**Kick-off: tracked pipe inspection crawler**

Our survey crews need a tethered camera crawler for sewers and culverts. Hired machines stand idle whenever a worn track or a flooded head goes away for repair, so we will build and mend our own, 60 a year.

**Where it works**
- It drives through round pipes from 500 mm bore. From 600 to 800 mm the operator must be able to put the lens on the pipe's axis remotely.
- It passes over debris 120 mm high between its tracks.
- It hauls 80 N of tether drag up a 10 degree slope and reaches 25 m/min on the level.
- Silt, grit and sewage are normal. Protection is IP68, at 10 m of water.

**What it sees and carries**
- The camera covers the whole circumference and looks back to 120 degrees from straight ahead. The operator also sees behind when reversing.
- 2 kg of extra sensors rise and fall with the camera.
- A 512 Hz locator must find it from the street.

**What it fits**
- Van drawer: 750 x 450 x 350 mm.
- Existing reel: 300 V DC, 320 W steadily, and one data pair.
- Two people lift it: 32 kg at most without the extra sensors.

**Rough handling**
- A stuck crawler is dragged out backwards with 700 N.
- A 150 N downward knock at the front must not reach the stowed camera.
- Crews will carry it by whatever stands uppermost. That must do no harm.
- A flooded or broken camera head is exchanged at the van in ten minutes, without opening any sealed space.

**Money and making**
Parts and labour should stay under 12,000 euros each. Our own machine shop makes it. Tooling for the whole product may cost 6,000 euros, so nothing can depend on large moulds or patterns.

## Design

**Getting the belly over the debris**

I size at the brief's limits: 32 kg plus 2 kg of sensors, or 334 N. On 10 degrees that is 58 N, and with the tether 138 N, or 69 N a track before losses.

With the sprocket at ground level, the hull goes down with it. The hull reaches 32 mm below the drive axis, so an axis at wheel height, 88 mm, leaves 56 mm of belly clearance. I therefore make each track a triangle with its sprocket 187 mm up. The hull's underside is then at 155 mm, and the lowest screw heads under the cross bars at 140 mm.

A moulded rubber track would take more than the tooling money. I buy stainless 12B-1 roller chain with lugs and screw 34 rubber pads to each loop. One small mould makes all 68, and a crew can change a single pad. The wheels are turned aluminium, all six alike. Side plates are laser-cut from 4.76 mm aluminium, which needs no tooling.

A die spring pushes the rear wheel back. At 49 N/mm and 12 mm of compression it gives 588 N, about 300 N in each chain run. Peak drive torque, 13 N m on a 60.9 mm pitch radius, pulls 213 N, so the slack run stays tight. At the rear end of the slide only 245 N remains, about 125 N a run. Peak drive needs 417 N of spring to keep both runs tight, so the spring's nut must be reset before the wheel has moved back more than 3 mm.

**Two motors in a narrow hull**

The hull's room is 70 mm wide and a 100 W gear motor is 118 mm long, so motors lying across it are out. They lie lengthwise, side by side, and drive through 2:1 bevels. Each gives 4.7 N m at 168 rpm; at 90 % efficiency that is 8.4 N m at 84 rpm on the sprocket, or 138 N a track. Twenty teeth of 19.05 mm carry the crawler 381 mm a turn, which makes 32 m/min.

The output shaft runs in two 6002 bearings in the axle housing and one 6001 beyond the sprocket. With the spring at its forward stop, 980 N, each chain run pulls 500 N. Peak drive in reverse adds 213 N to the front run, and the sprocket is then loaded with about 650 N. That bends the shaft by 11.7 N m, some 45 MPa at the keyway. The shaft is 420 stainless because the seals need a hard, ground land; the other stainless pieces that we turn are 303.

At 60 a year, a casting pattern for the hull isn't worth its share of the tooling. Hull and lid are milled from 6061 plate and anodised, with internal corners that suit ordinary cutters.

**A lens that finds the pipe's axis**

In a round pipe the crawler stands on the pads' outer edges, about 155 mm from its middle. The pipe's axis then lies 259 mm above the pads' level in a 600 mm pipe, and 370 mm in an 800 mm one.

Parallel swinging arms of the same length would carry the head 105 mm backwards as it rises, and the lens would look over the crawler's own front. A column with a single telescopic stage needs more height than the drawer gives. A single scissor rises straight and folds flat. With 276 mm between end pins and 105 mm of slide, it lifts 177 mm and takes the lens from 236 to 413 mm.

Folding is where it pulls hardest. With the pins 42 mm apart in height, the screw needs 273/42 = 6.5 times the load. I estimate 7.1 kg on the platform with the sensors and the bow over the head, so 70 N asks for 455 N. Folded to 30 mm it would ask for 640 N, above the drive's rated 560 N. A Tr10x2 screw turned at 200 rpm gives 6.7 mm/s, 16 s for the stroke. It holds itself, so there is no brake.

Carrying the crawler by its platform loads the screw the other way. If the crawler comes to 28.6 kg, about 23.5 kg hangs below, which makes some 1,500 N. I size nut, crosshead and bearings for that.

Without a bow over the head, whatever falls there would land on the pod, and crews would lift by the head itself. The bow is two 6.35 mm steel plates, screwed to the platform's sides and joined by a 12 mm bar at the front, so it rises with the camera. The whole crawler with its sensors pulls 300 N on that bar. That bends each plate by 26 N m, some 62 MPa, and puts about 130 MPa into the scissor's inner arms.

**A head that turns without end**

Roll about the crawler's length and pan across it cover the circumference. If roll had stops, the operator would lose the picture while unwinding, so a 12-way slip ring lies in the hollow spindle. The spindle runs in two 6904 bearings, the pod in two 6802.

Both axes use the same 0.2 N m gear motor. Roll is geared 90:24 and gives about 0.6 N m; pan is geared 64:24 and gives 0.45. If fork and pod, about 1.9 kg, balance 10 mm off the axis, roll needs 0.19 N m plus seal drag. Slip clutches, set at 0.7 and 0.6 N m, let go before a knock breaks a tooth.

The head is one sealed unit. It hangs on the platform by a tongue with two M5 screws and has two plugs, all outside its seals.

**Water, gas and wires**

Hull and head hold nitrogen at 0.5 bar, and pressure sensors report a leak. A lip seal works one way, so the track shafts and the lift's drive shaft each have two back to back, one for gas and one for water. The head's shaft seals have two opposed lips.

A converter makes 24 V. Two track motors at 5.2 A take 250 W; lamps, cameras, modem and locating transmitter take 31 W. At 90 % conversion that is 312 W from the reel, so lift and head stay still while the tracks work at full torque.

A 6 mm cable leaves the lid near the rear pivot, rises with the arms and is coiled ahead of the scissor's middle. The locating transmitter stands outside the metal on the rear wall, beside the tether's socket. A second camera looks back from under the platform's tail.

Motors, bearings, seals, chain, bevels, slip ring and cameras are bought. The drive shafts go into the hull first, then motors, wired floor and boards, then the lid with its lift drive already built on. Scissor, platform, bow, head and tracks follow. To open the hull, the lid comes off with lift and head still on it.

**Check**

- 500 mm pipe: met; the closest part, a wheel rim, is nearly 10 mm from the wall.
- Lens on axis from 600 to 800 mm: met, 236 to 413 mm against 259 to 370.
- Debris: met, 140 mm.
- Tether and slope: drive met, 276 N against 138 N before track losses. Grip is to be tested; a 26 kg crawler with its sensors needs a friction coefficient of about 0.5.
- Speed: met, 32 m/min.
- IP68 at 10 m: to be tested.
- View: met in range, with endless roll and 135 degrees of pan each way. Looking down with the lift folded, the guard's rods and the crawler itself hide part of the wall until it has moved on. A lens looking straight up sees the crown between the bow's plates. Each plate hides a strip of the wall from a lens turned towards it; that strip is seen only at a slant, past the plate or ahead of the bow. Rear camera fitted.
- Sensors: met for load, 455 N on the screw before friction, against the drive's 560 N rated and 800 N peak. There is no fixed mounting pattern; the platform's acetal strip is drilled to suit. Over its front third the bow's plates leave 75 mm between them.
- Locator: transmitter fitted; range to be tested.
- Drawer: met, 661 x 370 x 328 mm with the tensioners right back.
- Supply: to be measured; 312 W steady, before the boards' own few watts. Peaks go higher for moments. The one data pair serves a two-wire modem; its reach over the reel's whole tether is to be tested.
- Mass: estimated at 26 kg, to be weighed. Adding up the assemblies comes nearer 29, still under 32.
- Dragging: met, though the eye is rated for 75 kg, 736 N, and only for a straight pull. An oblique one, as at the manhole, needs an eye rated for 700 N at that angle.
- Front knock: met for anything wider than the 75 mm between the bow's plates. 150 N on the bar bends each plate by 13 N m, some 31 MPa, and the bar lies 26 mm above the turning head. Missed for narrower things, which can fall between the plates onto the pod, and for what falls past them onto the fork's sides. Before release the bow must reach out over the 98 mm fork and have its gap barred, and the view past it must be worked out again. The guard is a 7.9 mm steel hoop that lies below the camera and reaches only 3 mm beyond it. A knock on the hoop's middle is held: 75 N on each leg, 108 mm out, gives 165 MPa, under 304 steel's yield of 205. At a corner one leg takes most of it, up to 330 MPa, and may bend; the rod must grow to 10 mm, which brings that leg down to 165. The hoop doesn't protect a raised head; the bow rises with it.
- Carrying: held at rest, with about 5 MPa on the nut's flange at 1,500 N, and 130 MPa in the inner arms against 276 for 6061-T6. A jerk comes on top of that and is to be tested, at the bow over the head too.
- Head exchange: two screws and two plugs; ten minutes to be timed. The bow leaves them free, and the head slides out forwards 3 mm beneath its bar.
- Cost: not costed; parts and labour have still to be priced against 12,000 euros, and the pad mould with any fixtures against 6,000. Bought chain, laser-cut plates, milled hull and a single pad mould serve it.

Without power nothing brakes the tracks. On a slope the reel must hold the crawler, but it can't once the crawler has climbed away from it: the tether goes slack and up to 34 kg roll back towards the manhole. Before any crawler goes into a sewer, a relay held open by the tether's supply alone, not by what rolling motors feed back, must short each track motor's windings when that supply fails, so that the crawler can only creep. Its creep on 10 degrees, and the extra drag when it is pulled out dead, are to be measured first. Until then this need is missed. The model doesn't have the relay: the current that a shorted motor drives at full speed, contacts that can close on it, and their room in the 15 mm between the boards have still to be worked out.

design.py (build123d, millimetres) builds the pieces and their assembly, and ends with product, the parts list, where each made piece names the folder of its shop programs. Its other words: bodies: what moves as one, the first standing still; joins: how the copies of a body hold; joints: a tree, each at 0 in the pose drawn; stops: copies that meet at the end of a range; loops: pins that close a linkage; couples: gears, screws, belts and cables; rolls: how it runs on the floor; springs: their two ends; cables: drawn only; order: each copy with the way it comes from, and how far; show: about six seconds of the product at work; along: threaded on before the wire is fixed; yearly: how many are made in a year; spec: the ratings, loads, sizes and flows of such a product; drives: what moves each axis; tools: tool points with their payload. Part 1 of 4:

FILE: design.py
"""Tracked pipe inspection crawler with a scissor lift and a roll-and-pan camera head.

x forward, y left, z up; the origin lies on the floor under the front axles.
"""
import math
from typing import NamedTuple

from build123d import *


# ---------------------------------------------------------------- holes and sections
X, Y, Z = Vector(1, 0, 0), Vector(0, 1, 0), Vector(0, 0, 1)
BOTH = (-1, 1)
COARSE = {2: 0.4, 2.5: 0.45, 3: 0.5, 4: 0.7, 5: 0.8, 6: 1, 8: 1.25}
CLEARANCE = {2: 2.4, 2.5: 2.9, 3: 3.4, 4: 4.5, 5: 5.5, 8: 8.4}
CAP_HEAD = {2: 3.8, 2.5: 4.5, 3: 5.5, 4: 7, 5: 8.5}
HEX_KEY = {2: 1.5, 2.5: 2, 3: 2.5, 4: 3, 5: 4}
SUNK_HEAD = 2.24  # ISO 10642 head, in diameters
GROOVE = {1: (1.3, 0.8), 1.5: (2, 1.2), 2: (2.7, 1.5)}  # cord: groove width and depth
M7, K6 = -0.012, 0.01  # middles of the press fits: a bearing's seat, and its journal


class Bore(NamedTuple):
    """A hole from its mouth, or from the seat of its screw's head."""
    at: tuple
    way: Vector
    d: float
    depth: float
    kind: str = "drill"  # drill, ream, tap, or seat: flat-bottomed and fine-bored
    through: bool = True
    well: tuple = None  # counterbore above the seat: diameter, height
    sink: float = 0  # diameter of the countersink or lead-in
    pitch: float = 0

    @property
    def core(self):
        return round({"tap": self.d - self.pitch, "ream": round(self.d - 0.2, 1)}.get(self.kind, self.d) + 0.001, 2 if self.d < 3 else 1)

    @property
    def drilled(self):
        return self.depth + {"tap": 2 * self.pitch, "ream": 0.6}.get(self.kind, 0) * (not self.through)


def tapped(spots, way, d, depth, through=False, pitch=0, well=None):
    return [Bore(at, way, d, depth, "tap", through, well, 0, pitch or COARSE[d]) for at in spots]


def cleared(spots, way, d, depth, well=0, sunk=False):
    return [Bore(at, way, CLEARANCE[d], depth, well=(CAP_HEAD[d] + 0.5, well) if well else None, sink=SUNK_HEAD * d * sunk) for at in spots]


def reamed(spots, way, d, depth, through=True):
    return [Bore(at, way, d, depth, "ream", through, sink=d + 0.6) for at in spots]


def polar(r, degrees):
    return r * math.cos(math.radians(degrees)), r * math.sin(math.radians(degrees))


def circle_of(pcd, count, first):
    return [polar(pcd / 2, first + 360 * k / count) for k in range(count)]


def notch(d, root, z, width):
    """A groove in a turned section. Sections are corners (diameter, z) or (diameter, z, chamfer)."""
    return [(d, z), (root, z), (root, z + width), (d, z + width)]


def twin(half):
    """A turned section that is alike at both ends."""
    return half + [(d, -z, *rest) for d, z, *rest in reversed(half)]


# ---------------------------------------------------------------- axes
AXLE_Z = 88
MIDDLE_X = -200
DRIVE_X, DRIVE_Z = -100, 187
TRACK_Y = 142
PIVOT_X, BASE_Z, DECK_Z = -345, 244, 286  # the lift's lower and upper rear pivots
HEAD_Z, PAN_X = 236, 86
PAN_RANGE, PAN_STOP = 135, 152
LIFT_STROKE = 105
TAKE_UP = (-7, 8)

# ---------------------------------------------------------------- track units
# Chain and sprocket to ISO 606 12B-1
PITCH, LINKS, TEETH = 19.05, 68, 20
ROLLER_D, PIN_D, PIN_L = 12.07, 5.72, 22.7
LINK_GAP, LINK_W, LINK_H, LINK_WAIST, LINK_T = 11.68, 15.62, 16.13, 10.5, 1.8
LUG_IN = LINK_W / 2 + 0.05
LUG_L, LUG_H, LUG_R = PITCH + LINK_H, 24, 3.5
PITCH_R = PITCH / 2 / math.sin(math.pi / TEETH)


def rear_axle():
    """Where the rear wheel stands when the chain is taut."""
    rise = DRIVE_Z - AXLE_Z
    runs = (LINKS - TEETH) * PITCH - math.hypot(DRIVE_X, rise)
    return (DRIVE_X ** 2 + rise ** 2 - runs ** 2) / (2 * (runs + DRIVE_X))


REAR_X = rear_axle()
APEX = (DRIVE_X, DRIVE_Z - AXLE_Z)

PAD_L, PAD_TOP_L, PAD_W, PAD_H, PAD_CROWN, PAD_HEEL = 37, 29, 21, 19, 1.5, 5
PAD_SEAT = AXLE_Z - PITCH_R - PAD_H  # from the chain's pins: the pad's back lies on the link plates
PAD_POCKET = (9, 9.4, 8)
PAD_SCREW_Z = 11
INSERT_L, INSERT_W, INSERT_T, INSERT_EYE = 27, 19, 6.35, (12, 11.6, 2)  # a frame across the pad; the rubber is keyed through its eye
INSERT_Z = PAD_SCREW_Z - INSERT_T / 2
INSERT_TAPS = tapped([(s * PITCH / 2, PAD_W / 2, INSERT_T / 2) for s in BOTH], -Y, 4, 11.5)

PLATE_T, PLATE_GAP, PLATE_R = 4.76, 52.4, 40
UNIT_HALF = PLATE_GAP / 2 + PLATE_T
INNER_Y = TRACK_Y - UNIT_HALF
PLATE_CORNERS = [(-4, 0), (-104, 98), (-425, 0)]
STAYS = [(-181, 98), (-335, 51.5)]
AXLES = [(0, 0), (MIDDLE_X, 0), *STAYS]
SPARE_HOLES = [(x, -32) for x in (-82, -122, -291, -331)]
WINDOW_X, WINDOW_TOP, WINDOW_SLOPE, WINDOW_R = -278, 45.5, (-325, -360), 8
SLIDE_PLAY, PILOT_PLAY = 0.5, 0.35

BAR_W, BAR_T, BAR_Z, BAR_X, BAR_SPREAD = 38, 10, 150, (-47.5, -277.5), 12.5
BAR_FOOT_Y, GUARD_SCREW_Y = 39, 16
BAR_END_TAPS = [h for s in BOTH for h in tapped([(k * BAR_SPREAD, s * INNER_Y, 0) for k in BOTH], -s * Y, 5, 13)]
BAR_HOLES = cleared([(-BAR_SPREAD, s * BAR_FOOT_Y, -BAR_T / 2) for s in BOTH], Z, 5, BAR_T)
BAR_GUARD_TAPS = tapped([(BAR_SPREAD, s * GUARD_SCREW_Y, BAR_T / 2) for s in BOTH], -Z, 5, BAR_T, True)

WHEEL_D, WHEEL_W, FLANGE_T, RIB_W, WHEEL_HUB = 128, 50, 5, 11, 38
RIB_D = 2 * PITCH_R - ROLLER_D - 0.05
WHEEL_SEAT = 10  # floor of the seat of each 6001 bearing, which lies behind a 16 x 28 x 7 seal
WHEEL = twin([(24, WHEEL_SEAT), (28 + M7, WHEEL_SEAT), (28 + M7, WHEEL_W / 2, 0.5), (WHEEL_D, WHEEL_W / 2, 1), (WHEEL_D, WHEEL_W / 2 - FLANGE_T),
              (WHEEL_HUB, WHEEL_W / 2 - FLANGE_T), (WHEEL_HUB, RIB_W / 2), (RIB_D, RIB_W / 2)])
AXLE_D, AXLE_END = 11.98, 43
STAY = twin([(0, AXLE_END), (8, AXLE_END, 1), (8, PLATE_GAP / 2), (AXLE_D, PLATE_GAP / 2, 0.3)])
# A wheel axle's shoulders stop short, so that its nuts (10 N m) clamp spacers, inner rings and sleeve. An O-ring shuts the bore of each spacer
AXLE_SHORT, AXLE_RING_Y = 0.3, 23
AXLE_GROOVE = notch(AXLE_D, 12 - 2 * GROOVE[1][1], AXLE_RING_Y + GROOVE[1][0] / 2, -GROOVE[1][0])
AXLE_SHOULDER = PLATE_GAP / 2 - AXLE_SHORT
AXLE = twin([(0, AXLE_END), (8, AXLE_END, 1), (8, AXLE_SHOULDER), (AXLE_D, AXLE_SHOULDER, 0.3), *AXLE_GROOVE])
WHEEL_LAND, WHEEL_SPACER_Y = 16, WHEEL_SEAT + 8  # the seal's lip runs on the spacer


def wheel_spacer(end):
    return [(12, WHEEL_SPACER_Y, 0.3), (WHEEL_LAND, WHEEL_SPACER_Y, 0.5), (WHEEL_LAND, end, 0.5), (12, end, 0.3)]


WHEEL_SPACER = wheel_spacer(PLATE_GAP / 2)
HUB_SLEEVE = twin([(12.1, WHEEL_SEAT), (15.5, WHEEL_SEAT)])

YOKE_HALF, YOKE_H, YOKE_X = UNIT_HALF + 0.35, 30, (65, 81.5)  # x from the rear axle
REAR_SHOULDER = YOKE_HALF - AXLE_SHORT
REAR_AXLE = twin([(0, 41), (8, 41, 1), *notch(8, 6.2, REAR_SHOULDER + 2, -2)[:3], (AXLE_D, REAR_SHOULDER, 0.3), *AXLE_GROOVE])
REAR_SPACER = wheel_spacer(YOKE_HALF)  # reaches through the plate's slot to the slider, so that the clamped stack slides free of the plates
SLIDER_X, SLIDER_H, SLIDER_T, SLIDER_CORNER = (-17.5, 75), 40, PLATE_T, 10
YOKE_SCREWS = [(69.5, s * 9.5) for s in BOTH]
SLIDER_SCREW_HOLES = cleared([(x, y, SLIDER_T) for x, y in YOKE_SCREWS], -Z, 4, SLIDER_T, sunk=True)
SLIDER_HOLES = SLIDER_SCREW_HOLES + cleared([(0, 0, SLIDER_T)], -Z, 8, SLIDER_T)
SPRING_D, SPRING_BORE, SPRING_FREE, SPRING_FITTED, SPRING_COILS = 27, 13.5, 50, 38, 10  # JIS B 5012 light load; its preload keeps the chain from skipping at peak torque
SPRING_SEAT, SPRING_POCKET = 66.5, SPRING_D + 0.5  # the spring's rear end lies deep in the yoke
YOKE_HOLES = [Bore((YOKE_X[1], 0, 0), -X, SPRING_POCKET, YOKE_X[1] - SPRING_SEAT, "seat", False),
              *[h for s in BOTH for h in tapped([(x, s * YOKE_HALF, z) for x, z in YOKE_SCREWS], -s * Y, 4, 10)]]
CUP_T, CUP_DEPTH = 2, 3  # the cup's floor, and the recess that centres the spring's front end
SPRING_CUP = [(CLEARANCE[8], 0), (SPRING_POCKET, 0), (SPRING_POCKET, -CUP_DEPTH, 0.5), (32, -CUP_DEPTH, 0.3), (32, CUP_T, 0.8), (CLEARANCE[8], CUP_T)]
ANCHOR_X, ANCHOR_T, ANCHOR_H, ANCHOR_SCREW_Z = -271, 12, 41, 16
ANCHOR_HOLES = tapped([(ANCHOR_T / 2, 0, 0)], -X, 8, ANCHOR_T, True) + [
    h for s in BOTH for h in tapped([(0, s * PLATE_GAP / 2, k * ANCHOR_SCREW_Z) for k in BOTH], -s * Y, 4, 9)]

SPROCKET_D, SPROCKET_T, SPROCKET_HUB = 129, 11, 18
SPROCKET = [(15, -SPROCKET_HUB, 0.3), (30, -SPROCKET_HUB, 0.5), (30, -SPROCKET_T / 2), (SPROCKET_D, -SPROCKET_T / 2, 1.5),
            (SPROCKET_D, SPROCKET_T / 2, 1.5), (15, SPROCKET_T / 2, 0.3)]
PULLER_HOLES = [Bore((x, y, SPROCKET_T / 2), -Z, 6.6, SPROCKET_T) for x, y in circle_of(46, 4, 45)]
TOOTH_SEAT, TOOTH_OPEN = 6.12, 62  # a roller's seat: radius, and half of the angle that it spans
KEY_W, KEY_FLOOR, KEY_TOP = 5, 4.5, 9.8  # DIN 6885 on a 15 shaft
CAP_PCD, CAP_PILOT, CAP_FLANGE_T, CAP_SEAT = 44, 35, 7, 4.3
SHAFT_CAP = [(28 + M7, -CAP_FLANGE_T, 0.5), (54, -CAP_FLANGE_T, 0.5), (54, 0, 0.3), (CAP_PILOT, 0), (CAP_PILOT, 5.8, 0.8),
             (26, 5.8, 0.8), (26, CAP_SEAT), (28 + M7, CAP_SEAT)]
CAP_TAPS = tapped([(x, y, 0) for x, y in circle_of(CAP_PCD, 4, 0)], -Z, 3, CAP_FLANGE_T, True)
CAP_HOLES = cleared([(APEX[0] + x, APEX[1] + y, PLATE_T) for x, y in circle_of(CAP_PCD, 4, 0)], -Z, 3, PLATE_T)

# ---------------------------------------------------------------- hull, about the drive axis
HULL_X, HULL_Y, HULL_Z = (-306, 46), 45, (BAR_Z + BAR_T / 2 - DRIVE_Z, 27)
ROOM_X, ROOM_Y, ROOM_R, FLOOR_Z = (-287, 34), 35, 8.5, -22
REST_X, REST_Z = (-136, -130), -16.1  # a rib under the motors' tails
WELLS, WELL_Z = [(-165, REST_X[0]), (REST_X[1], -52), (-22, ROOM_X[1])], -28
CHEEK_X, CHEEK_Y, HOUSING_PCD, HOUSING_PILOT, PLATE_PILOT = 28, 50, 47, 38, 38
LID_SEAL = (ROOM_X[1] - ROOM_X[0] + 5, 2 * ROOM_Y + 5, ROOM_R + 2.5)
# A key reaches every lid screw with the lift folded: the front pair stands in the corners, ahead of the slides' nuts
LID_SCREWS = [(x, s * 41.5) for x in [41] + [-29 - 52 * k for k in range(6)] for s in BOTH] + [(-299, s * 14) for s in BOTH]
PORT, PORT_Z = (40, 30, 6), -3  # opening behind the nose cover, for greasing the bevels
PORT_SEAL = (PORT[0] + 5, PORT[1] + 5, PORT[2] + 2.5)
NOSE_SCREWS = [(s * 30, z) for s in BOTH for z in (-24, -5, 18)]
BRACKET_X, BRACKET_FOOT_X, BRACKET_FOOT_T, BRACKET_Y, BRACKET_TOP = (-44, -38.5), -23.5, 5, 34.9, 17
BRACKET_SCREWS, BRACKET_DOWELS = [(-32.4, 30.8 * k) for k in (-1, 0, 1)], [(-27, 31.2 * s) for s in BOTH]
MOTOR_SHOULDER, PINION_SHIM = 3.5, (8.1, 14, 0.5)  # each pinion's own shim sets its backlash
MOTOR_KEY, MOTOR_KEY_AT = (16, 2), (2.8, 0, 15)  # DIN 6885 on the gearhead's shaft
PINION_BUSH, PINION_BOSS, PINION_BOSS_X = (14, 16, 10), 20, -30  # takes the tooth load off the gearhead
BRACKET_WEB, BRACKET_WEB_R = 10, 3  # ties each boss to the foot, so that the bevels stay on one apex under load
MOTOR_Y, MOTOR_PCD, MOTOR_PILOT, MOTOR_L = 17, 26, 21, 118
BOARD_X, BOARD_SIZE, BOARD_T, STANDOFF = -236, (92, 62), 1.6, 15
BOARD_HOLES, BOARD_HOLE_D, BOARD_R = [(k * 42, s * 27) for k in BOTH for s in BOTH], 3.2, 2
DRIVE_PLUGS = {"supply": (46, 0), "right motor": (46, -15), "left motor": (46, 15), "link": (-20, -22), "brake": (-23, 23)}  # mouths of the sockets; those by a wall face up
CONTROL_PLUGS = {"right encoder": (45, -17), "left encoder": (45, 17), "folded": (45, -7.5), "raised": (45, 7.5), "sonde": (-42.3, -16),
                 "link": (-20, -26), "modem": (-18, 26), "lift motor": (19, -4.5), "lift encoder": (19, 4.5), "head": (-42, 0)}
CONVERTER, CONVERTER_AT, CONVERTER_SCREWS, TERMINAL = (95.3, 35.5, 9.4), (-216, 0), [(k * 30, k * 14) for k in BOTH], (43, 6)
MODEM, MODEM_AT, MODEM_SCREWS = (50, 16, 10), (-249, 26.5), [(k * 21, 0) for k in BOTH]  # no screw lies under a pin of the drive board
FUSE, FUSE_AT, FUSE_SCREWS = (34, 11, 10), (-256, -27.5), [(k * 14, 0) for k in BOTH]
RESISTOR, RESISTOR_AT, RESISTOR_SCREWS = (21, 16, 5), (-210, 26.5), [(5, 0)]  # TO-247
PORT_SEALS = {4: (4.1, 7.2, 1), 5: (5.7, 10, 1), 10: (10.7, 16, 1.5), 12: (12, 16, 1), 20: (20.7, 28, 1.5)}  # under each thread that passes a wall
SOCKET_Z, TOW_AT, VALVE_AT, SONDE_AT = -6, (24, 14), (-26, 14), (-26.5, -13)  # on the rear wall; the sonde's coil stands outside the metal
EARTH_SPOT, EARTH_WASHER, EARTH_LUG_T = (19, 0.3), (4.3, 8, 0.8), 1  # a spot face that is masked from the anodising
EARTH_AT = (-275, 7, FLOOR_Z - EARTH_SPOT[1])
EARTH_TAP = tapped([EARTH_AT], -Z, 4, 6.4, well=EARTH_SPOT)
HULL_HOLES = [
    *tapped([(x, y, HULL_Z[1]) for x, y in LID_SCREWS], -Z, 3, 8),
    *tapped([(x, y, FLOOR_Z) for x, y in BRACKET_SCREWS], -Z, 4, 6.2),
    *reamed([(x, y, FLOOR_Z) for x, y in BRACKET_DOWELS], -Z, 3, 5, False),
    *tapped([(at[0] + x, at[1] + y, FLOOR_Z) for at, spots in (((BOARD_X, 0), BOARD_HOLES), (CONVERTER_AT, CONVERTER_SCREWS), (MODEM_AT, MODEM_SCREWS),
                                                               (FUSE_AT, FUSE_SCREWS), (RESISTOR_AT, RESISTOR_SCREWS)) for x, y in spots], -Z, 3, 7),
    *EARTH_TAP,
    *tapped([(x - BAR_SPREAD - DRIVE_X, s * BAR_FOOT_Y, HULL_Z[0]) for x in BAR_X for s in BOTH], Z, 5, 12),
    *[Bore((0, s * CHEEK_Y, 0), -s * Y, HOUSING_PILOT, CHEEK_Y - ROOM_Y, "seat", sink=HOUSING_PILOT + 1.6) for s in BOTH],
    *[h for s in BOTH for h in tapped([(x, s * CHEEK_Y, z) for x, z in circle_of(HOUSING_PCD, 4, 45)], -s * Y, 5, 10.6)],
    *tapped([(HULL_X[1], y, z) for y, z in NOSE_SCREWS], -X, 4, 8.2),
    *tapped([(HULL_X[0], 0, SOCKET_Z)], X, 20, ROOM_X[0] - HULL_X[0], True, 1.5),
    *tapped([(HULL_X[0], *TOW_AT)], X, 6, 14.5),
    *tapped([(HULL_X[0], *SONDE_AT)], X, 10, ROOM_X[0] - HULL_X[0] + 2, True, 1),
    *tapped([(HULL_X[0], *VALVE_AT)], X, 5, ROOM_X[0] - HULL_X[0], True)]
BRACKET_FOOT_HOLES = cleared([(x, y, FLOOR_Z + BRACKET_FOOT_T) for x, y in BRACKET_SCREWS], -Z, 4, BRACKET_FOOT_T)
BRACKET_MOTOR_HOLES = cleared([(BRACKET_X[1], s * MOTOR_Y + y, z) for s in BOTH for y, z in circle_of(MOTOR_PCD, 4, 45)], -X, 3, BRACKET_X[1] - BRACKET_X[0])
BRACKET_DOWEL_HOLES = reamed([(x, y, FLOOR_Z + BRACKET_FOOT_T) for x, y in BRACKET_DOWELS], -Z, 3.02, BRACKET_FOOT_T)
BRACKET_HOLES = [*BRACKET_FOOT_HOLES, *BRACKET_DOWEL_HOLES, *BRACKET_MOTOR_HOLES,
                 *[Bore((BRACKET_X[0], s * MOTOR_Y, 0), X, MOTOR_PILOT, 2, "seat", False) for s in BOTH],
                 *[Bore((BRACKET_X[0] + 2, s * MOTOR_Y, 0), X, PINION_BUSH[1], PINION_BOSS_X - BRACKET_X[0] - 2, "seat", sink=PINION_BUSH[1] + 1) for s in BOTH]]

NOSE_T, NOSE_PAD, NOSE_PAD_Y, NOSE_PAD_TOP, NOSE_EDGE = 7, 3, 20.5, 13, 2
NOSE_HOLES = cleared([(3, y, z) for y, z in NOSE_SCREWS], -X, 4, 3, well=NOSE_T - 3)

# Axle housing and output shaft, z from the robot's middle. Two 6002 bearings; two 17 x 35 x 7 seals stand back to back on a hardened, plunge-ground land.
# A guard under the circlip covers them and their grease; a V-ring on the shaft runs against it and throws off the grit
INNER_BEARING, OUTER_BEARING, HOUSING_END, SEAL_BACKS, HOUSING_CLIP = 41, 81.5, 115.5, 98.5, 107
LAND_D, SEAL_GUARD, V_RING = 17, (18, 34.8, 1.52), (23, 4.5)  # V_RING: diameter and width as fitted
AXLE_HOUSING = [(32 + M7, INNER_BEARING, 0.5), (37.96, INNER_BEARING, 0.5), *notch(37.96, 35.6, 44.5, 2), (37.96, CHEEK_Y), (56, CHEEK_Y, 0.5),
                (56, INNER_Y, 0.5), (PLATE_PILOT, INNER_Y), (PLATE_PILOT, HOUSING_END, 0.4), (35, HOUSING_END, 0.7), *notch(35, 37, HOUSING_CLIP, 1.6)[::-1],
                (35, SEAL_BACKS - 7), (32 + M7, SEAL_BACKS - 7, 0.3), (32 + M7, OUTER_BEARING),
                (28, OUTER_BEARING), (28, INNER_BEARING + 9), (32 + M7, INNER_BEARING + 9)]
HOUSING_HOLES = cleared([(x, y, INNER_Y) for x, y in circle_of(HOUSING_PCD, 4, 45)], -Z, 5, INNER_Y - CHEEK_Y)
PLATE_HOLES = cleared([(APEX[0] + x, APEX[1] + y, PLATE_T) for x, y in circle_of(HOUSING_PCD, 4, 45)], -Z, 5, PLATE_T)
BEVEL_MODULE, BEVEL_TEETH, BEVEL_FACE = 1.5, (16, 32), 26.6
SHAFT_SHOULDER = TRACK_Y + PLATE_GAP / 2 + CAP_SEAT - 8
CIRCLIPS = [BEVEL_FACE - 1.1, TRACK_Y - SPROCKET_HUB - 1.1, TRACK_Y + SPROCKET_T / 2]  # DIN 471 grooves
SEAL_LAND, SEAL_RAMP = OUTER_BEARING + 9, (116, 120)  # the lips pass clear over grooves and keyway, and climb onto their land here
OUTPUT_SHAFT = [(0, 23.5), (14.98, 23.5, 0.5), *notch(14.98, 14.3, CIRCLIPS[0], 1.1), (14.98, INNER_BEARING), (15 + K6, INNER_BEARING + 0.5),
                (15 + K6, SEAL_LAND), (LAND_D, SEAL_LAND), (LAND_D, SEAL_RAMP[0]), (14.98, SEAL_RAMP[1]), *notch(14.98, 14.3, CIRCLIPS[1], 1.1),
                *notch(14.98, 14.3, CIRCLIPS[2], 1.1), (14.98, SHAFT_SHOULDER, 0.5), (12 + K6, SHAFT_SHOULDER), (12 + K6, 174, 0.5), (0, 174)]
KEYS = [(33.8, 12), (TRACK_Y - 6.2, 20)]  # middle and length

GUARD_T, GUARD_Y, GUARD_BACK = 4.76, 26, -8.5  # bracket, x from its screws
HOOP_D, HOOP_X, HOOP_Y, HOOP_R, HOOP_GAP = 7.938, (24, 132), 64, 13, 1  # it reaches 3 beyond the panned pod
GUARD_X = BAR_X[0] + BAR_SPREAD

# ---------------------------------------------------------------- lift, about its rear pivots
ARM_L, ARM_W, ARM_T = 276, 20, 4.76
FOLDED = DECK_Z - BASE_Z
SPAN = math.sqrt(ARM_L ** 2 - FOLDED ** 2)
ARM_HOLES = [h for k, d in ((-1, 12), (0, 10), (1, 12)) for h in reamed([(k * ARM_L / 2, 0, ARM_T)], -Z, d, ARM_T)]
CROSS_HALF, INNER_ARM_Y, OUTER_ARM_Y, RAIL_Y = 18.7, 19.75, 25.6, (30.5, 37.5)
SLOT_W, RING_L, SPACER_D = 12.1, 5.8, 12.5
CROSSHEAD_Y = CROSS_HALF + RING_L
ARM_SPACER = twin([(0, CROSS_HALF), (SPACER_D, CROSS_HALF, 0.3)])
ARM_SPACER_TAPS = [h for s in BOTH for h in tapped([(0, 0, s * CROSS_HALF)], -s * Z, 6, 13)]
ARM_RING, ARM_TUBE = (twin([(10.2, half), (14, half)]) for half in (RING_L / 2, CROSS_HALF))
# Each rear pivot is one pin through both rails, with a sunk head on the right and a circlip on the left
JOURNAL, PIVOT_SEAT = 9.97, RAIL_Y[1] - 1.7
PIVOT_L = PIVOT_SEAT + RAIL_Y[1] + 0.1
PIVOT_PIN = [(0, -1.5), (13, -1.5, 0.3), (13, 0), (JOURNAL, 0), *notch(JOURNAL, 9.6, PIVOT_L, 1.1), (JOURNAL, PIVOT_L + 3, 0.7), (0, PIVOT_L + 3)]
# The slides: two studs in the crosshead, one axle through the platform. A key in the end holds each while its nut is tightened to 6 N m
STUD_SHOULDER, STUD_END, STUD_TIP, STUD_SOCKET = 38.7, 50.7, 14, (4.05, 4)
STUD_NOSE = [(0, STUD_END), (8, STUD_END, 1), *notch(8, 6.2, STUD_SHOULDER + 2, -2)[:3], (JOURNAL, STUD_SHOULDER, 0.2)]
SLIDE_AXLE = twin(STUD_NOSE)
SLIDE_STUD = [*STUD_NOSE, (JOURNAL, CROSSHEAD_Y, 0.2), *notch(8, 6.2, CROSSHEAD_Y, -2)[1:], (8, CROSSHEAD_Y - STUD_TIP, 1), (0, CROSSHEAD_Y - STUD_TIP)]
SOCKET_PILOTS = {s: Bore((0, 0, s * STUD_END), -s * Z, 4, STUD_SOCKET[1] + 1.5, through=False) for s in BOTH}
CROSSHEAD_X, CROSSHEAD_Z = (-10, 17.5), (-16, 8)
NUT_D, NUT_L, NUT_FLANGE, NUT_HOLES = 14, 16, (30, 15, 4), [(s * 11, 0) for s in BOTH]  # ISO 2904 Tr10x2
# The nut's flange lies in a slot whose floor keeps it from turning. The rear wall takes the lifting force, the front wall the 1500 N
# of a crawler that is carried by its platform; the screw through that wall keeps the nut in
NUT_X, NUT_PLAY = 6.4, 0.1
NUT_SLOT, NUT_FLOOR = (NUT_X, NUT_X + NUT_FLANGE[2] + NUT_PLAY), -NUT_FLANGE[1] / 2 - NUT_PLAY
CROSSHEAD_HOLES = [Bore((CROSSHEAD_X[1], 0, 0), -X, 10.5, CROSSHEAD_X[1] - NUT_SLOT[1]),
                   Bore((0, 0, CROSSHEAD_Z[0]), Z, 6.1, 3, through=False),
                   *[h for s in BOTH for h in tapped([(0, s * CROSSHEAD_Y, 0)], -s * Y, 8, 19, True)]]

LID_SHIFT = DRIVE_X - PIVOT_X
LID_Z, LID_EDGE = (DRIVE_Z + HULL_Z[1] - BASE_Z, -20), 3
RAIL_X, RAIL_TOP = (-30, 285), 10
LID_POCKET_X, LID_POCKET_Y, LID_POCKET_Z = (118, 277), 28, -24
CASE_X, CASE_HALF, CASE_BORE, CASE_WALL_X = (16, 112), 17.5, 30.5, (102.5, 106)  # lift motor's housing
CASE_FOOT_Y, CASE_FOOT_T, CASE_WIRE_X, CASE_SEAL, CASE_PCD, LIFT_MOTOR_PCD = 29, 4.5, 28, 17.5, 38.5, 22
WIRE_BUSH = (10, 12, 12)  # lines the leads' way through lid and housing, and passes their plug
CASE_SCREWS = [(x, s * 23.5) for x in (24, 104) for s in BOTH]
LID_SOCKET_X, LID_SOCKET_H, ELBOW, PLUG_L = -33, 10, (24, 22), 38  # M12 connectors to IEC 61076-2-101; ELBOW: reach and height of the angled plug
LID_PLUG_Z = LID_Z[1] + PORT_SEALS[12][2] + LID_SOCKET_H
LID_SIDE_TAP = tapped([(276, -HULL_Y, -26.2)], Y, 4, 7.5)
REEDS = {"folded": (SPAN - 4, -7.5), "raised": (SPAN - LIFT_STROKE, 7.5)}  # off centre, so that the magnet passes one end of the reed
COIL_X, COIL_Z, COIL_R, COIL_PITCH, COIL_TURNS, HEAD_CABLE_D, HOLDER_Z = 162, 27, 15, 7, 3, 6, 11  # the head cable's coil, and its holder on the middle spacer
LID_SCREW_HOLES = cleared([(x + LID_SHIFT, y, LID_Z[1] - LID_EDGE) for x, y in LID_SCREWS], -Z, 3, LID_Z[1] - LID_Z[0] - LID_EDGE, well=LID_EDGE)
PIVOT_BORE = [Bore((0, -PIVOT_SEAT, 0), Y, 10, PIVOT_SEAT + RAIL_Y[1], "ream", well=(13.5, RAIL_Y[1] - PIVOT_SEAT))]
LID_HOLES = [*LID_SCREW_HOLES, *PIVOT_BORE, *LID_SIDE_TAP, *tapped([(x, y, LID_Z[1]) for x, y in CASE_SCREWS], -Z, 4, 6.6),
             *tapped([(LID_SOCKET_X, 0, LID_Z[1])], -Z, 12, LID_Z[1] - LID_Z[0], True, 1.5),
             *reamed([(CASE_WIRE_X, 0, LID_Z[0])], Z, WIRE_BUSH[1], LID_Z[1] - LID_Z[0])]
CASE_FOOT_HOLES = cleared([(x, y, LID_Z[1] + CASE_FOOT_T) for x, y in CASE_SCREWS], -Z, 4, CASE_FOOT_T, sunk=True)
CASE_MOTOR_HOLES = cleared([(CASE_WALL_X[1], y, z) for y, z in circle_of(LIFT_MOTOR_PCD, 4, 45)], -X, 3, CASE_WALL_X[1] - CASE_WALL_X[0], sunk=True)
CASE_HOLES = [*CASE_FOOT_HOLES, *CASE_MOTOR_HOLES, Bore((CASE_WIRE_X, 0, LID_Z[1]), Z, WIRE_BUSH[1] + 0.3, 8),
              Bore((CASE_X[0], 0, 0), X, CASE_BORE, CASE_WALL_X[0] - CASE_X[0], "seat", False, sink=CASE_BORE + 1.6),
              Bore((CASE_X[1], 0, 0), -X, CASE_BORE, CASE_X[1] - CASE_WALL_X[1], "seat", False, sink=CASE_BORE + 1.6),
              Bore((CASE_WALL_X[1], 0, 0), -X, 16.1, CASE_WALL_X[1] - CASE_WALL_X[0], "seat"),
              *[h for x, way in zip(CASE_X, (X, -X)) for h in tapped([(x, y, z) for y, z in circle_of(CASE_PCD, 4, 45)], way, 3, 8)]]
END_T, END_D = 4, 46  # flanges of the housing's cap and nose: turned, then milled square
PLUG_D = CASE_BORE - 0.04
END_PLUG = [(PLUG_D, -5, 0.5), *notch(PLUG_D, CASE_BORE - 2 * GROOVE[1.5][1], -3.5, 2), (PLUG_D, 0), (END_D, 0), (END_D, END_T)]
# In the nose, from its flange: two 7901 bearings back to back, then two 12 x 22 x 5 seals back to back behind a circlip
THRUST_Z, LIFT_SEAL_BACKS, NOSE_END, COUPLING_SCREW_Z = (8, 20), 28, 36, 2.5
LIFT_CAP = [(0, -5), *END_PLUG, (0, END_T)]
LIFT_NOSE = [(24 + M7, -5, 0.5), *END_PLUG, (29, END_T), (29, THRUST_Z[1] + 1), (27, THRUST_Z[1] + 2), (27, NOSE_END, 0.5), (22, NOSE_END, 0.6),
             *notch(22, 23, LIFT_SEAL_BACKS + 5, 1.1)[::-1], (22, LIFT_SEAL_BACKS - 5), (19.5, LIFT_SEAL_BACKS - 5), (19.5, THRUST_Z[1]), (24 + M7, THRUST_Z[1])]
END_HOLES = cleared([(x, y, END_T) for x, y in circle_of(CASE_PCD, 4, 45)], -Z, 3, END_T)
SLEEVE_L = CASE_X[1] + THRUST_Z[0] - CASE_WALL_X[1] - 0.1
THRUST_SLEEVE = [(21, -SLEEVE_L), (23.9, -SLEEVE_L), (23.9, 0), (21, 0)]  # backs the bearings when the screw pushes
SLEEVE_HOLE = [Bore((12, 0, COUPLING_SCREW_Z - THRUST_Z[0]), -X, CLEARANCE[4], 2)]  # for the coupling's set screw
# The coupling is solid between its two bores and carries the bearings and seals; the lead screw is pinned into it outside them
COUPLING_D, COUPLING_TIP, COUPLING_Z = 15, 11, (-5, 44)
THRUST_CLIP = (9, 18.5, 1.1)  # DIN 6799; its deep groove takes the screw's push when the crawler is carried by its platform
SCREW_JOURNAL, SCREW_L, SCREW_PIN_Z = (7, 11), 135, -4.5  # the journal lies within the thread's root of 7.5
COUPLING = [(0, COUPLING_Z[0]), (COUPLING_D, COUPLING_Z[0], 0.3), (COUPLING_D, THRUST_Z[0]), (12 + K6, THRUST_Z[0]), *notch(12 + K6, THRUST_CLIP[0], THRUST_Z[1], 1.15)[:3],
            (11.98, THRUST_Z[1] + 1.15), (11.98, NOSE_END - 1), (COUPLING_TIP, NOSE_END + 1), (COUPLING_TIP, COUPLING_Z[1], 0.3), (0, COUPLING_Z[1])]
COUPLING_HOLES = [*reamed([(0, 0, COUPLING_Z[0])], Z, 6, 12, False), *reamed([(0, 0, COUPLING_Z[1])], -Z, SCREW_JOURNAL[0], SCREW_JOURNAL[1] + 0.5, False),
                  Bore((COUPLING_TIP / 2, 0, COUPLING_Z[1] + SCREW_PIN_Z), -X, 3, COUPLING_TIP, "ream"),
                  *tapped([(COUPLING_D / 2, 0, COUPLING_SCREW_Z)], -X, 4, 5.5, True)]

DECK_X, DECK_BOTTOM, DECK_TOP, DECK_SHOULDER, DECK_ROOF = (-40, 299), -10, 26, 11.5, 12
DECK_WALL_X, DECK_POCKET_X, DECK_POCKET_Y, DECK_POCKET_Z, DECK_TAIL = 285, -8, 14.5, 17, 6
STRIP_X, STRIP_Z = (-20, 278), 20
DECK_SEAM_X, DECK_SEAM_D, DECK_SEAM_DEPTH = -28, 3.175, 0.5  # a round groove over top and shoulders, behind the strip
STRIP_SCREWS = [(-5 + 90 * k, s * 20.5) for k in range(4) for s in BOTH]
STRIP_HOLES = cleared([(x, y, DECK_TOP - 2) for x, y in STRIP_SCREWS], -Z, 3, DECK_TOP - STRIP_Z - 2, well=2)
TAIL_T, TAIL_R = 8, 3.5
TAIL_OUTLINE = [(26, 12), (26, -10), (-27, -10), (-33, -19), (-51, -28), (-61, -21), (-102, -39), (-110, -50), (-120, -47), (-133, -16), (-116, -8),
                (-104, -10), (-65, 8), (-59, 17), (-43, 17), (-28, 12)]
TAIL_SCREWS = [(-12, 1), (-26, 7)]
TAIL_HOLES = cleared([(x, z, 3.5) for x, z in TAIL_SCREWS], -Z, 5, 3.5, well=TAIL_T - 3.5)
CLIP_AT = (109, 6.5)
CLIP_HOLE = cleared([(CLIP_AT[0], -RAIL_Y[1], CLIP_AT[1])], Y, 4, RAIL_Y[1] - RAIL_Y[0])
REAR_CAMERA_X, REAR_CAMERA_Z = -26, -21
REAR_CAMERA_SCREWS = [(REAR_CAMERA_X, s * 20) for s in BOTH]
# The head hangs by a tongue that lies flush in a channel of the platform's top, and leans on the platform's end
TONGUE_L, TONGUE_Y, TONGUE_SCREWS = 20.5, 20, [(DECK_X[1] - 7, s * 12) for s in BOTH]
LEAD_Z = 297  # of the rear camera's plug, above the floor
# The bow over the head: a plate on each side of the platform, clear of the slides' nuts, and a bar that joins them. The head slides out beneath
BOW_T, BOW_R, BOW_BAR_D = 6.35, 3, 12
BOW_OUTLINE = [(128, -8), (154, -8), (154, 12.5), (284, 12.5), (284, -8), (298, -8), (298, 22), (480, 22), (480, 42), (300, 42), (128, 17)]
BOW_SCREWS, BOW_BAR_AT = [(141, 1), (291, 1)], (474, 35)
BOW_TAPS = [h for s in BOTH for (x, z), depth in zip(BOW_SCREWS, (RAIL_Y[1] - RAIL_Y[0], 9))
            for h in tapped([(x, s * RAIL_Y[1], z)], -s * Y, 5, depth, depth < 9)]  # the rear ones pass the wall
BOW_BAR = twin([(0, RAIL_Y[1]), (BOW_BAR_D, RAIL_Y[1], 0.5)])
BOW_BAR_TAPS = [h for s in BOTH for h in tapped([(0, 0, s * RAIL_Y[1])], -s * Z, 5, 9)]
DECK_HOLES = [*PIVOT_BORE, *CLIP_HOLE, *BOW_TAPS, *tapped([(x, y, STRIP_Z) for x, y in STRIP_SCREWS], -Z, 3, STRIP_Z - DECK_ROOF, True),
              *tapped([(x, -RAIL_Y[1], z) for x, z in TAIL_SCREWS], Y, 5, RAIL_Y[1] - RAIL_Y[0], True),
              *tapped([(x, y, DECK_ROOF) for x, y in REAR_CAMERA_SCREWS], Z, 3, 7),
              *tapped([(x, y, STRIP_Z) for x, y in TONGUE_SCREWS], -Z, 5, 12),
              Bore((DECK_X[1], 0, LEAD_Z - DECK_Z), -X, 11, DECK_X[1] - DECK_WALL_X)]

# ---------------------------------------------------------------- lamp plate and head, about the roll axis
LAMP_FACE, LAMP_COVER_T, GASKET_T, GASKET_GAP = -18.5, 4.5, 0.5, 0.4
COVER_BACK, STOP_PAD_D = LAMP_FACE - LAMP_COVER_T, 5  # a pad round each screw stands on the carrier and sets the gasket's squeeze
CARRIER_X = (PIVOT_X + DECK_X[1], COVER_BACK - GASKET_GAP)
CARRIER_Y = 63
CARRIER_HALF = [(24, -35), (24, -44), (53, -44), (CARRIER_Y, -31), (CARRIER_Y, 44), (29, DECK_Z + DECK_TOP - HEAD_Z)]
CARRIER_R, FLANK_X, FLANK_ANGLE = 3.5, -28, 18
FLUTES, FLUTE_D, FLUTE_DEPTH = [27 - 17 * k for k in range(4)], 9.525, 1.4
LAMP_ARC = [(48, -31), (49, 31), (22.5, 54.5)]
LAMPS = [(s * y, z) for s in BOTH for y, z in LAMP_ARC]
LAMP_D, LAMP_H, WIRE_WAY, WAY_FLOOR = 17, 7, 4.2, -31.2
# Each glass lies between a step in the carrier, which takes the water's load, and the cover, which takes the gas's. Its O-ring sits in a groove
# of the cover, squeezed by 23 to 33 % between metal faces. A second ring behind the glass only presses the LED module onto its floor
LAMP_GLASS, GLASS_PLAY, LAMP_SEAL, LAMP_GROOVE = (20, 2), 0.15, 17.5, 1
GLASS_STEP = COVER_BACK - GLASS_PLAY - LAMP_GLASS[1]
LAMP_FLOOR = GLASS_STEP - GROOVE[1.5][1] - LAMP_H
LAMP_POCKETS = [Bore((CARRIER_X[1], y, z), -X, d + 0.2, CARRIER_X[1] - floor, "seat", False)
                for d, floor in ((LAMP_GLASS[0], GLASS_STEP), (LAMP_D, LAMP_FLOOR)) for y, z in LAMPS]
LAMP_CHAIN = LAMP_ARC + [(-y, z) for y, z in reversed(LAMP_ARC)]
COVER_SCREWS = [(0, 69)] + [(s * y, z) for s in BOTH for y, z in ((43, 54), (59, 19), (59, -16), (34.5, -39.5))]
COLLAR_SCREWS = [polar(29.5, a) for a in (30, 150, 210, 330)]
MODULE, PINION_TEETH, ROLL_TEETH, IDLER_TEETH, PAN_TEETH, BACKLASH = 0.5, 24, 90, 40, 64, 0.05
ROLL_MOTOR_Z = MODULE * (PINION_TEETH + ROLL_TEETH) / 2
CHAMBER_D, CHAMBER_FLOOR, LEDGE_X, LEDGE = 50, -43.5, -39, (46, 21, 4)
BOSS_X, BOSS_Y, BOSS_Z, BOSS_POCKET, BOSS_FLOOR = -98, 17.5, (17, DECK_Z + DECK_BOTTOM - HEAD_Z - 0.3), (30, 18), -90
CARRIER_PLUG_X = BOSS_X - PORT_SEALS[12][2] - 4
CAMERA_PLUG_X, CAMERA_PLUG_L = CARRIER_X[0] - PORT_SEALS[5][2] - 3, 24  # M5 connectors to IEC 61076-2-105
BOSS_SIDE_TAP = tapped([(-94, -BOSS_Y, 30.5)], Y, 3, 7)
SUMP_X, SUMP_Z, SUMP_W, SUMP_FLOOR = -51.5, -10.5, 17, -49  # room for the leads behind the slip ring
BAY_Y, BAY, BAY_SEAT, BAY_WELL_H, BAY_WAY, BAY_WAY_W = 42, (24, 41, 3.5), -36, 28, ((19, 35), (36, 16)), 7  # for the carrier board
CARRIER_BOARD_SIZE, CARRIER_BOARD_HOLES = (23, 40), [(0, s * 17) for s in BOTH]
CARRIER_PLUGS = {"head cable": (0, 10), "slip ring": (-4, 3.3), "upper lamps": (7, 3.3), "roll motor": (-4, -3.3), "rear camera": (-4, -10), "lower lamp": (7, -10)}
MOTOR_PLATE_T, HEAD_MOTOR_L, HEAD_MOTOR_SCREW, HEAD_MOTOR_PILOT = 1.9, 34, 5.5, 5
ROLL_PLATE_SCREWS, ROLL_PLATE_DOWELS = ([(s * 19, z) for s in BOTH] for z in (ROLL_MOTOR_Z, ROLL_MOTOR_Z - 5.5))
PAN_PLATE_DOWELS = [(s * 5.5, s * 12) for s in BOTH]
DOWEL_FIT, DOWEL_SLOT_L, DOWEL_LEAD_IN = 2.02, 3, 0.3  # a motor plate's first dowel stands in a hole, its second in a slot that points at that hole
SLIP_RING_D, SLIP_RING_SCREWS = 12.5, [(s * 10.5, 0) for s in BOTH]


def motor_plate_fits(motor, dowels):
    """The motor's pilot and the dowel's hole are reamed in one set-up with the slot: they fix the gears' centres."""
    return reamed([(*motor, 0)], Z, HEAD_MOTOR_PILOT, MOTOR_PLATE_T) + reamed([(*dowels[0], 0)], Z, DOWEL_FIT, MOTOR_PLATE_T)


def dowel_slot_ends(dowels):
    hole, slot = (Vector(at) for at in dowels)
    return [slot + (slot - hole).normalized() * s * (DOWEL_SLOT_L - DOWEL_FIT) / 2 for s in BOTH]


ROLL_PLATE_HOLES = motor_plate_fits((0, ROLL_MOTOR_Z), ROLL_PLATE_DOWELS) + tapped([(y, z, MOTOR_PLATE_T) for y, z in SLIP_RING_SCREWS], -Z, 2, MOTOR_PLATE_T, True)
PAN_PLATE_HOLES = motor_plate_fits((0, 0), PAN_PLATE_DOWELS)
TONGUE_Z = tuple(DECK_Z + z - HEAD_Z for z in (STRIP_Z, DECK_TOP))
TONGUE_HOLES = cleared([(PIVOT_X + x, y, TONGUE_Z[1]) for x, y in TONGUE_SCREWS], -Z, 5, DECK_TOP - STRIP_Z, sunk=True)
CARRIER_HOLES = [*TONGUE_HOLES, *LAMP_POCKETS, *BOSS_SIDE_TAP, *tapped([(CARRIER_X[1], y, z) for y, z in COVER_SCREWS], -X, 2.5, 5),
                 *tapped([(CARRIER_X[1], y, z) for y, z in COLLAR_SCREWS], -X, 3, 8),
                 *tapped([(LEDGE_X, y, z) for y, z in ROLL_PLATE_SCREWS], -X, 2.5, 4.8),
                 *reamed([(LEDGE_X, y, z) for y, z in ROLL_PLATE_DOWELS], -X, 2, 4, False),
                 *tapped([(BAY_SEAT, BAY_Y + y, z) for y, z in CARRIER_BOARD_HOLES], -X, 2, 4.5),
                 *tapped([(BOSS_X, 0, ROLL_MOTOR_Z)], X, 12, BOSS_FLOOR - BOSS_X, True, 1.5),
                 *tapped([(CARRIER_X[0], 0, LEAD_Z - HEAD_Z)], X, 5, WAY_FLOOR - CARRIER_X[0], True, 0.5)]
LAMP_COVER_SCREW_HOLES = cleared([(y, z, 1.8) for y, z in COVER_SCREWS], -Z, 2.5, 1.8 + GASKET_GAP, well=LAMP_COVER_T - 1.8)
LAMP_COVER_HOLES = [*LAMP_COVER_SCREW_HOLES, *cleared([(y, z, LAMP_COVER_T) for y, z in COLLAR_SCREWS], -Z, 3, LAMP_COVER_T + GASKET_GAP),
                    Bore((0, 0, LAMP_COVER_T), -Z, CHAMBER_D, LAMP_COVER_T, "seat", sink=CHAMBER_D + 1.2),
                    *[Bore((y, z, LAMP_COVER_T), -Z, 14, LAMP_COVER_T, sink=20) for y, z in LAMPS]]
# Two 6904 bearings and a 25 x 37 x 5 seal; the collar's nose reaches into the fork, which shuts the seal in
COLLAR_X, COLLAR_NOSE, ROLL_BEARINGS = -5, (44, 2), (-26, -12.5)
ROLL_SEAL_X = ROLL_BEARINGS[1] + 9
COLLAR = [(37 + M7, ROLL_BEARINGS[0], 0.5), (49.96, ROLL_BEARINGS[0], 0.5), *notch(49.96, 47.6, -22.2, 2), (49.96, LAMP_FACE), (70, LAMP_FACE, 0.3), (70, COLLAR_X, 2),
          (COLLAR_NOSE[0], COLLAR_X), (*COLLAR_NOSE, 0.5), (37 + M7, COLLAR_NOSE[1], 0.5), (37 + M7, ROLL_BEARINGS[1]), (33, ROLL_BEARINGS[1]),
          (33, ROLL_BEARINGS[0] + 9), (37 + M7, ROLL_BEARINGS[0] + 9)]
COLLAR_HOLES = cleared([(y, z, COLLAR_X - 4.5) for y, z in COLLAR_SCREWS], -Z, 3, COLLAR_X - 4.5 - LAMP_FACE, well=4.5)
# Both head wheels are slip clutches: a wave spring pinches each with 210 N between greased steel faces that are keyed to the shaft.
# The shim is chosen on a torque gauge, so that the roll slips at 0.7 N m and the pan at 0.6, before a tooth yields
CLUTCH_SPRING, CLUTCH_FREE, CLUTCH_SHIM = (20.4, 27, 2), 4, (20.1, 28, 0.5)
CLUTCH_PLATE, CLUTCH_FLAT, CLUTCH_RELIEF = (20.2, 28, 0.76), 9, (26, 0.5)

CLUTCH_L = CLUTCH_PLATE[2] + CLUTCH_SPRING[2] + CLUTCH_SHIM[2]
SPINDLE_TAIL, SPINDLE_NOSE, SPINDLE_SEAL_X, ROLL_GEAR_X, FORK_SCREW_X = -36.5, 14.5, 12, (-33.3, -30.3), 6.5
SPINDLE_STEP, FORK_STEP = 8.5, 9.2  # the set screws' holes open into the wider step of the fork's bore, which the O-ring passes without touching
ROTOR_FLAT, ROTOR_PIN_X = 3.5, -8  # a pin under the front bearing takes the slip ring's rotor along by its flat; the spindle slides off it
ROTOR_PIN_HOLE = [Bore(((20 + K6) / 2, 0, ROTOR_PIN_X), -X, 2, 5.5, "ream")]
ROLL_CLUTCH_X = (ROLL_GEAR_X[0] - CLUTCH_PLATE[2], ROLL_BEARINGS[0] - CLUTCH_L)
SPINDLE = [(13.5, SPINDLE_TAIL, 0.3), (19.98, SPINDLE_TAIL, 0.3), *notch(19.98, 19, ROLL_CLUTCH_X[0] - 1.3, 1.3), (19.98, ROLL_BEARINGS[0]),
           (20 + K6, ROLL_BEARINGS[0] + 0.5), (20 + K6, ROLL_SEAL_X), (25, ROLL_SEAL_X, 0.5), (25, COLLAR_NOSE[1]), (23.97, COLLAR_NOSE[1]),
           (23.97, SPINDLE_STEP, 0.3), (21.97, SPINDLE_STEP), *notch(21.97, 19.6, SPINDLE_SEAL_X - 1, 2), (21.97, SPINDLE_NOSE, 0.5),
           (10, SPINDLE_NOSE, 0.3), (10, -10, 0.3), (13.5, -10)]
SPINDLE_FLATS = [(s, FORK_SCREW_X, 4.5, 10) for s in BOTH] + [(1, SPINDLE_TAIL + 4, 9, CLUTCH_FLAT)]  # side, middle, width, floor
ROLL_GEAR = [(20, ROLL_GEAR_X[0] + CLUTCH_RELIEF[1], 0.3), (CLUTCH_RELIEF[0], ROLL_GEAR_X[0] + CLUTCH_RELIEF[1]), (CLUTCH_RELIEF[0], ROLL_GEAR_X[0]),
             *[(MODULE * (ROLL_TEETH + 2), x) for x in ROLL_GEAR_X], (CLUTCH_PLATE[1], ROLL_GEAR_X[1]), (CLUTCH_PLATE[1], ROLL_CLUTCH_X[1]),
             (CLUTCH_RELIEF[0], ROLL_CLUTCH_X[1]), (CLUTCH_RELIEF[0], ROLL_CLUTCH_X[1] - CLUTCH_RELIEF[1]), (20, ROLL_CLUTCH_X[1] - CLUTCH_RELIEF[1], 0.3)]
PINION_W, PINION_L, PINION_HUB, PINION_SET = 4, 8, 10, 4.4  # PINION_SET: from the motor's face
PINION = [(0, 0), (MODULE * (PINION_TEETH + 2), 0), (MODULE * (PINION_TEETH + 2), PINION_W), (PINION_HUB, PINION_W), (PINION_HUB, PINION_L, 0.3), (0, PINION_L)]
PINION_HOLES = [*reamed([(0, 0, PINION_L)], -Z, 3, PINION_L), *tapped([(PINION_HUB / 2, 0, 6)], -X, 2, 4, True)]
IDLER_L = 9
IDLER = [(0, 0), (MODULE * (IDLER_TEETH + 2), 0), (MODULE * (IDLER_TEETH + 2), PINION_W), (8, PINION_W), (8, IDLER_L, 0.3), (0, IDLER_L)]
IDLER_BORE = reamed([(0, 0, IDLER_L)], -Z, 4.03, IDLER_L)

FORK_X, FORK_Y, FORK_Z, FORK_FLAT = (-4, 124), 49, 34, 18.5
FORK_GAP, FORK_ROOT, FORK_ROOT_R, FORK_SEAM, FORK_TIP = 27.5, 35.5, 6, 38, 112  # the root stands 2 clear of the camera screw's head as the pod pans
FINS, FIN_W, FIN_DEPTH = (114.7, 119.2), 1.6, 1.5
GEAR_ROOM_X, GEAR_ROOM_Z, GEAR_ROOM_R, GEAR_FLOOR, GEAR_ROOF = (7, 104.5), 17.5, 4, 33, 46.8
FORK_SEAL = (GEAR_ROOM_X[1] - GEAR_ROOM_X[0] + 4.4, 2 * GEAR_ROOM_Z + 4.4, GEAR_ROOM_R + 2.2)
IDLER_X = [PAN_X - MODULE * (PAN_TEETH + IDLER_TEETH) / 2 - MODULE * IDLER_TEETH * k for k in (1, 0)]
PAN_MOTOR_X = IDLER_X[0] - MODULE * (IDLER_TEETH + PINION_TEETH) / 2
GEAR_Y, PAN_SEAL_Y, PAN_BEARING, PAN_BOSS, PAN_PLATE_SCREW = GEAR_FLOOR + PINION_SET, 28.4, 31.2, 27, 12.5
PAN_SEAL = (14, 20, 2.5)
HEAD_BOARD_X, HEAD_BOARD_SIZE, HEAD_BOARD_HOLES, HEAD_STANDOFF = 51, (48, 32), [(k * 20, -k * 12) for k in BOTH], 5
HEAD_BOARD_HOLE_D, PAN_INDEX_AT = 2.2, (21.5, 0)
HEAD_PLUGS = {"slip ring": (-23.5, 2.5), "pan motor": (-23.5, -9.5), "camera": (23.5, 8.5), "left lamp": (23.5, -5.5), "right lamp": (-10, -12.5)}  # all face the cover's side
FORK_SCREWS = [(0.5 + 52 * k, s * 24.5) for k in range(3) for s in BOTH]
TIP_LAMP_Y, TIP_LAMP, TIP_LAMP_DEPTH, TIP_SCREW_Z, TIP_STUD_X = 38, (29, 13), 2.7, 20.5, 117.7
TIP_WIRE, CROSS_WIRE, HEAD_VALVE_X = (34.2, 8), (12.5, 14.8), 19
FORK_RECESS = COLLAR_NOSE[1] + 1
FORK_TOP_TAPS = tapped([(48, s * 30.5, FORK_Z) for s in BOTH], -Z, 3, 7)
FORK_HOLES = [Bore((FORK_X[0], 0, 0), X, COLLAR_NOSE[0] + 1, FORK_RECESS - FORK_X[0], "seat", False),
              Bore((FORK_RECESS, 0, 0), X, 24, FORK_STEP - FORK_RECESS, "seat", False, sink=24.6),
              Bore((FORK_STEP, 0, 0), X, 22, SPINDLE_NOSE - FORK_STEP, "seat", False, sink=23.2), Bore((SPINDLE_NOSE, 0, 0), X, 14, 6),
              Bore((PAN_MOTOR_X, -GEAR_FLOOR, 0), Y, 17, 2 * GEAR_FLOOR),
              *FORK_TOP_TAPS, *tapped([(HEAD_VALVE_X, 0, FORK_Z)], -Z, 5, 8), Bore((HEAD_VALVE_X, 0, FORK_Z), -Z, 4.2, 30),
              *reamed([(x, -GEAR_Y + 0.1, 0) for x in IDLER_X], Y, 4, 6, False),
              *reamed([(PAN_MOTOR_X + x, -GEAR_FLOOR, z) for x, z in PAN_PLATE_DOWELS], Y, 2, 4, False),
              *tapped([(PAN_MOTOR_X, -GEAR_FLOOR, s * PAN_PLATE_SCREW) for s in BOTH], Y, 2.5, 4),
              *tapped([(HEAD_BOARD_X + x, GEAR_FLOOR, -z) for x, z in HEAD_BOARD_HOLES], -Y, 2, 3.6)]
for s in BOTH:
    FORK_HOLES += [*tapped([(x, s * FORK_SEAM, z) for x, z in FORK_SCREWS + [(0, 0)]], -s * Y, 2.5, 7),
                   Bore((PAN_X, s * (PAN_BEARING + 5), 0), -s * Y, 24, 5, "seat", False, sink=24.6),
                   Bore((PAN_X, s * PAN_BEARING, 0), -s * Y, PAN_SEAL[1], PAN_BEARING - PAN_SEAL_Y, "seat", False),
                   Bore((PAN_X, s * PAN_SEAL_Y, 0), -s * Y, PAN_SEAL[0] + 1, PAN_SEAL_Y - FORK_GAP),
                   Bore((CROSS_WIRE[0], s * GEAR_FLOOR, CROSS_WIRE[1]), -s * Y, 4, GEAR_FLOOR),
                   Bore((FORK_X[1] - TIP_LAMP_DEPTH, s * TIP_WIRE[0], -s * TIP_WIRE[1]), -X, 3.5, FORK_X[1] - TIP_LAMP_DEPTH - GEAR_ROOM_X[1] + 1, through=False),  # passes the lamp's plug
                   *tapped([(FORK_X[1], s * TIP_LAMP_Y, k * TIP_SCREW_Z) for k in BOTH], -X, 2.5, 7),
                   *tapped([(TIP_STUD_X, s * FORK_Y, 0)], -s * Y, 4, 7.5),
                   *tapped([(FORK_SCREW_X, 0, s * 22)], -s * Z, 4, 11.5, True, well=(4.5, FORK_Z - 22))]
COVER_END, COVER_LAND, COVER_BLEND, BADGE = FORK_TIP - 0.8, 0.5, 8, (40, 26, 6, 0.6)
FORK_COVER_SCREW_HOLES = cleared([(x, z, 2) for x, z in FORK_SCREWS], -Z, 2.5, 2, well=FORK_Y - FORK_SEAM - 2)
FORK_COVER_END_HOLE = cleared([(0, 0, FORK_Y - FORK_SEAM)], -Z, 2.5, FORK_Y - FORK_SEAM, sunk=True)
BEZEL_T, BEZEL_FLAT, BEZEL_EDGE, BEZEL_CHAMFER, BEZEL_WINDOW = 7, 23.5, 2, 1.2, (26.5, 10.5)
BEZEL_HOLES = cleared([(4, TIP_LAMP_Y, s * TIP_SCREW_Z) for s in BOTH], -X, 2.5, 4, well=BEZEL_T - 4)

POD_R, POD_Y, POD_SEAM, POD_FACE, POD_CHEEK_R = 47, 26, 14, 41, 38  # about the pan axis
POD_BAND_W, POD_BAND_R = 18, 45.5  # a shallow band round the cap, above and below the window
POD_ROOM, POD_ROOM_X, CAMERA_BACK, CAMERA_Y = (36, 50, 5), (-33.5, 33.5), -27, 16  # the camera's plug and lead lie behind and beside it
POD_SEAL = (2 * POD_Y - 4.4, POD_ROOM[1] + 3.6, POD_ROOM[2] + 1.8)  # takes in the trunnions' set screws
POD_SCREWS = [(s * 17, k * 35) for s in BOTH for k in BOTH]
WINDOW, FRAME_SEAT, FRAME_T, WINDOW_EDGE, APERTURE = (38, 27, 5), 38, 2, 1, (30, 21, 3.5)
# The glass goes in from inside: the cap's lip holds it against the gas, a screwed retainer against the water
GLASS_SEAT, GLASS_T, RETAINER_T, RETAINER_SCREWS = (POD_ROOM[0], 27, 5), 3, 1.52, [(s * 11, k * 18) for s in BOTH for k in BOTH]
TRUNNION_SCREW_Y, TRUNNION_FLAT, TRUNNION_FLAT_W, TRUNNION_BORE = 20.4, 5.3, 3.5, 8  # the bore passes the camera's plug
TRUNNION_GROOVE = 23.6  # the O-ring is home before it reaches the set screw's hole
CAMERA_SCREW_HOLE = [Bore((7, 0, 44.5), -Z, 4.5, 44.5 - POD_ROOM[1] / 2, well=(8, 3))]
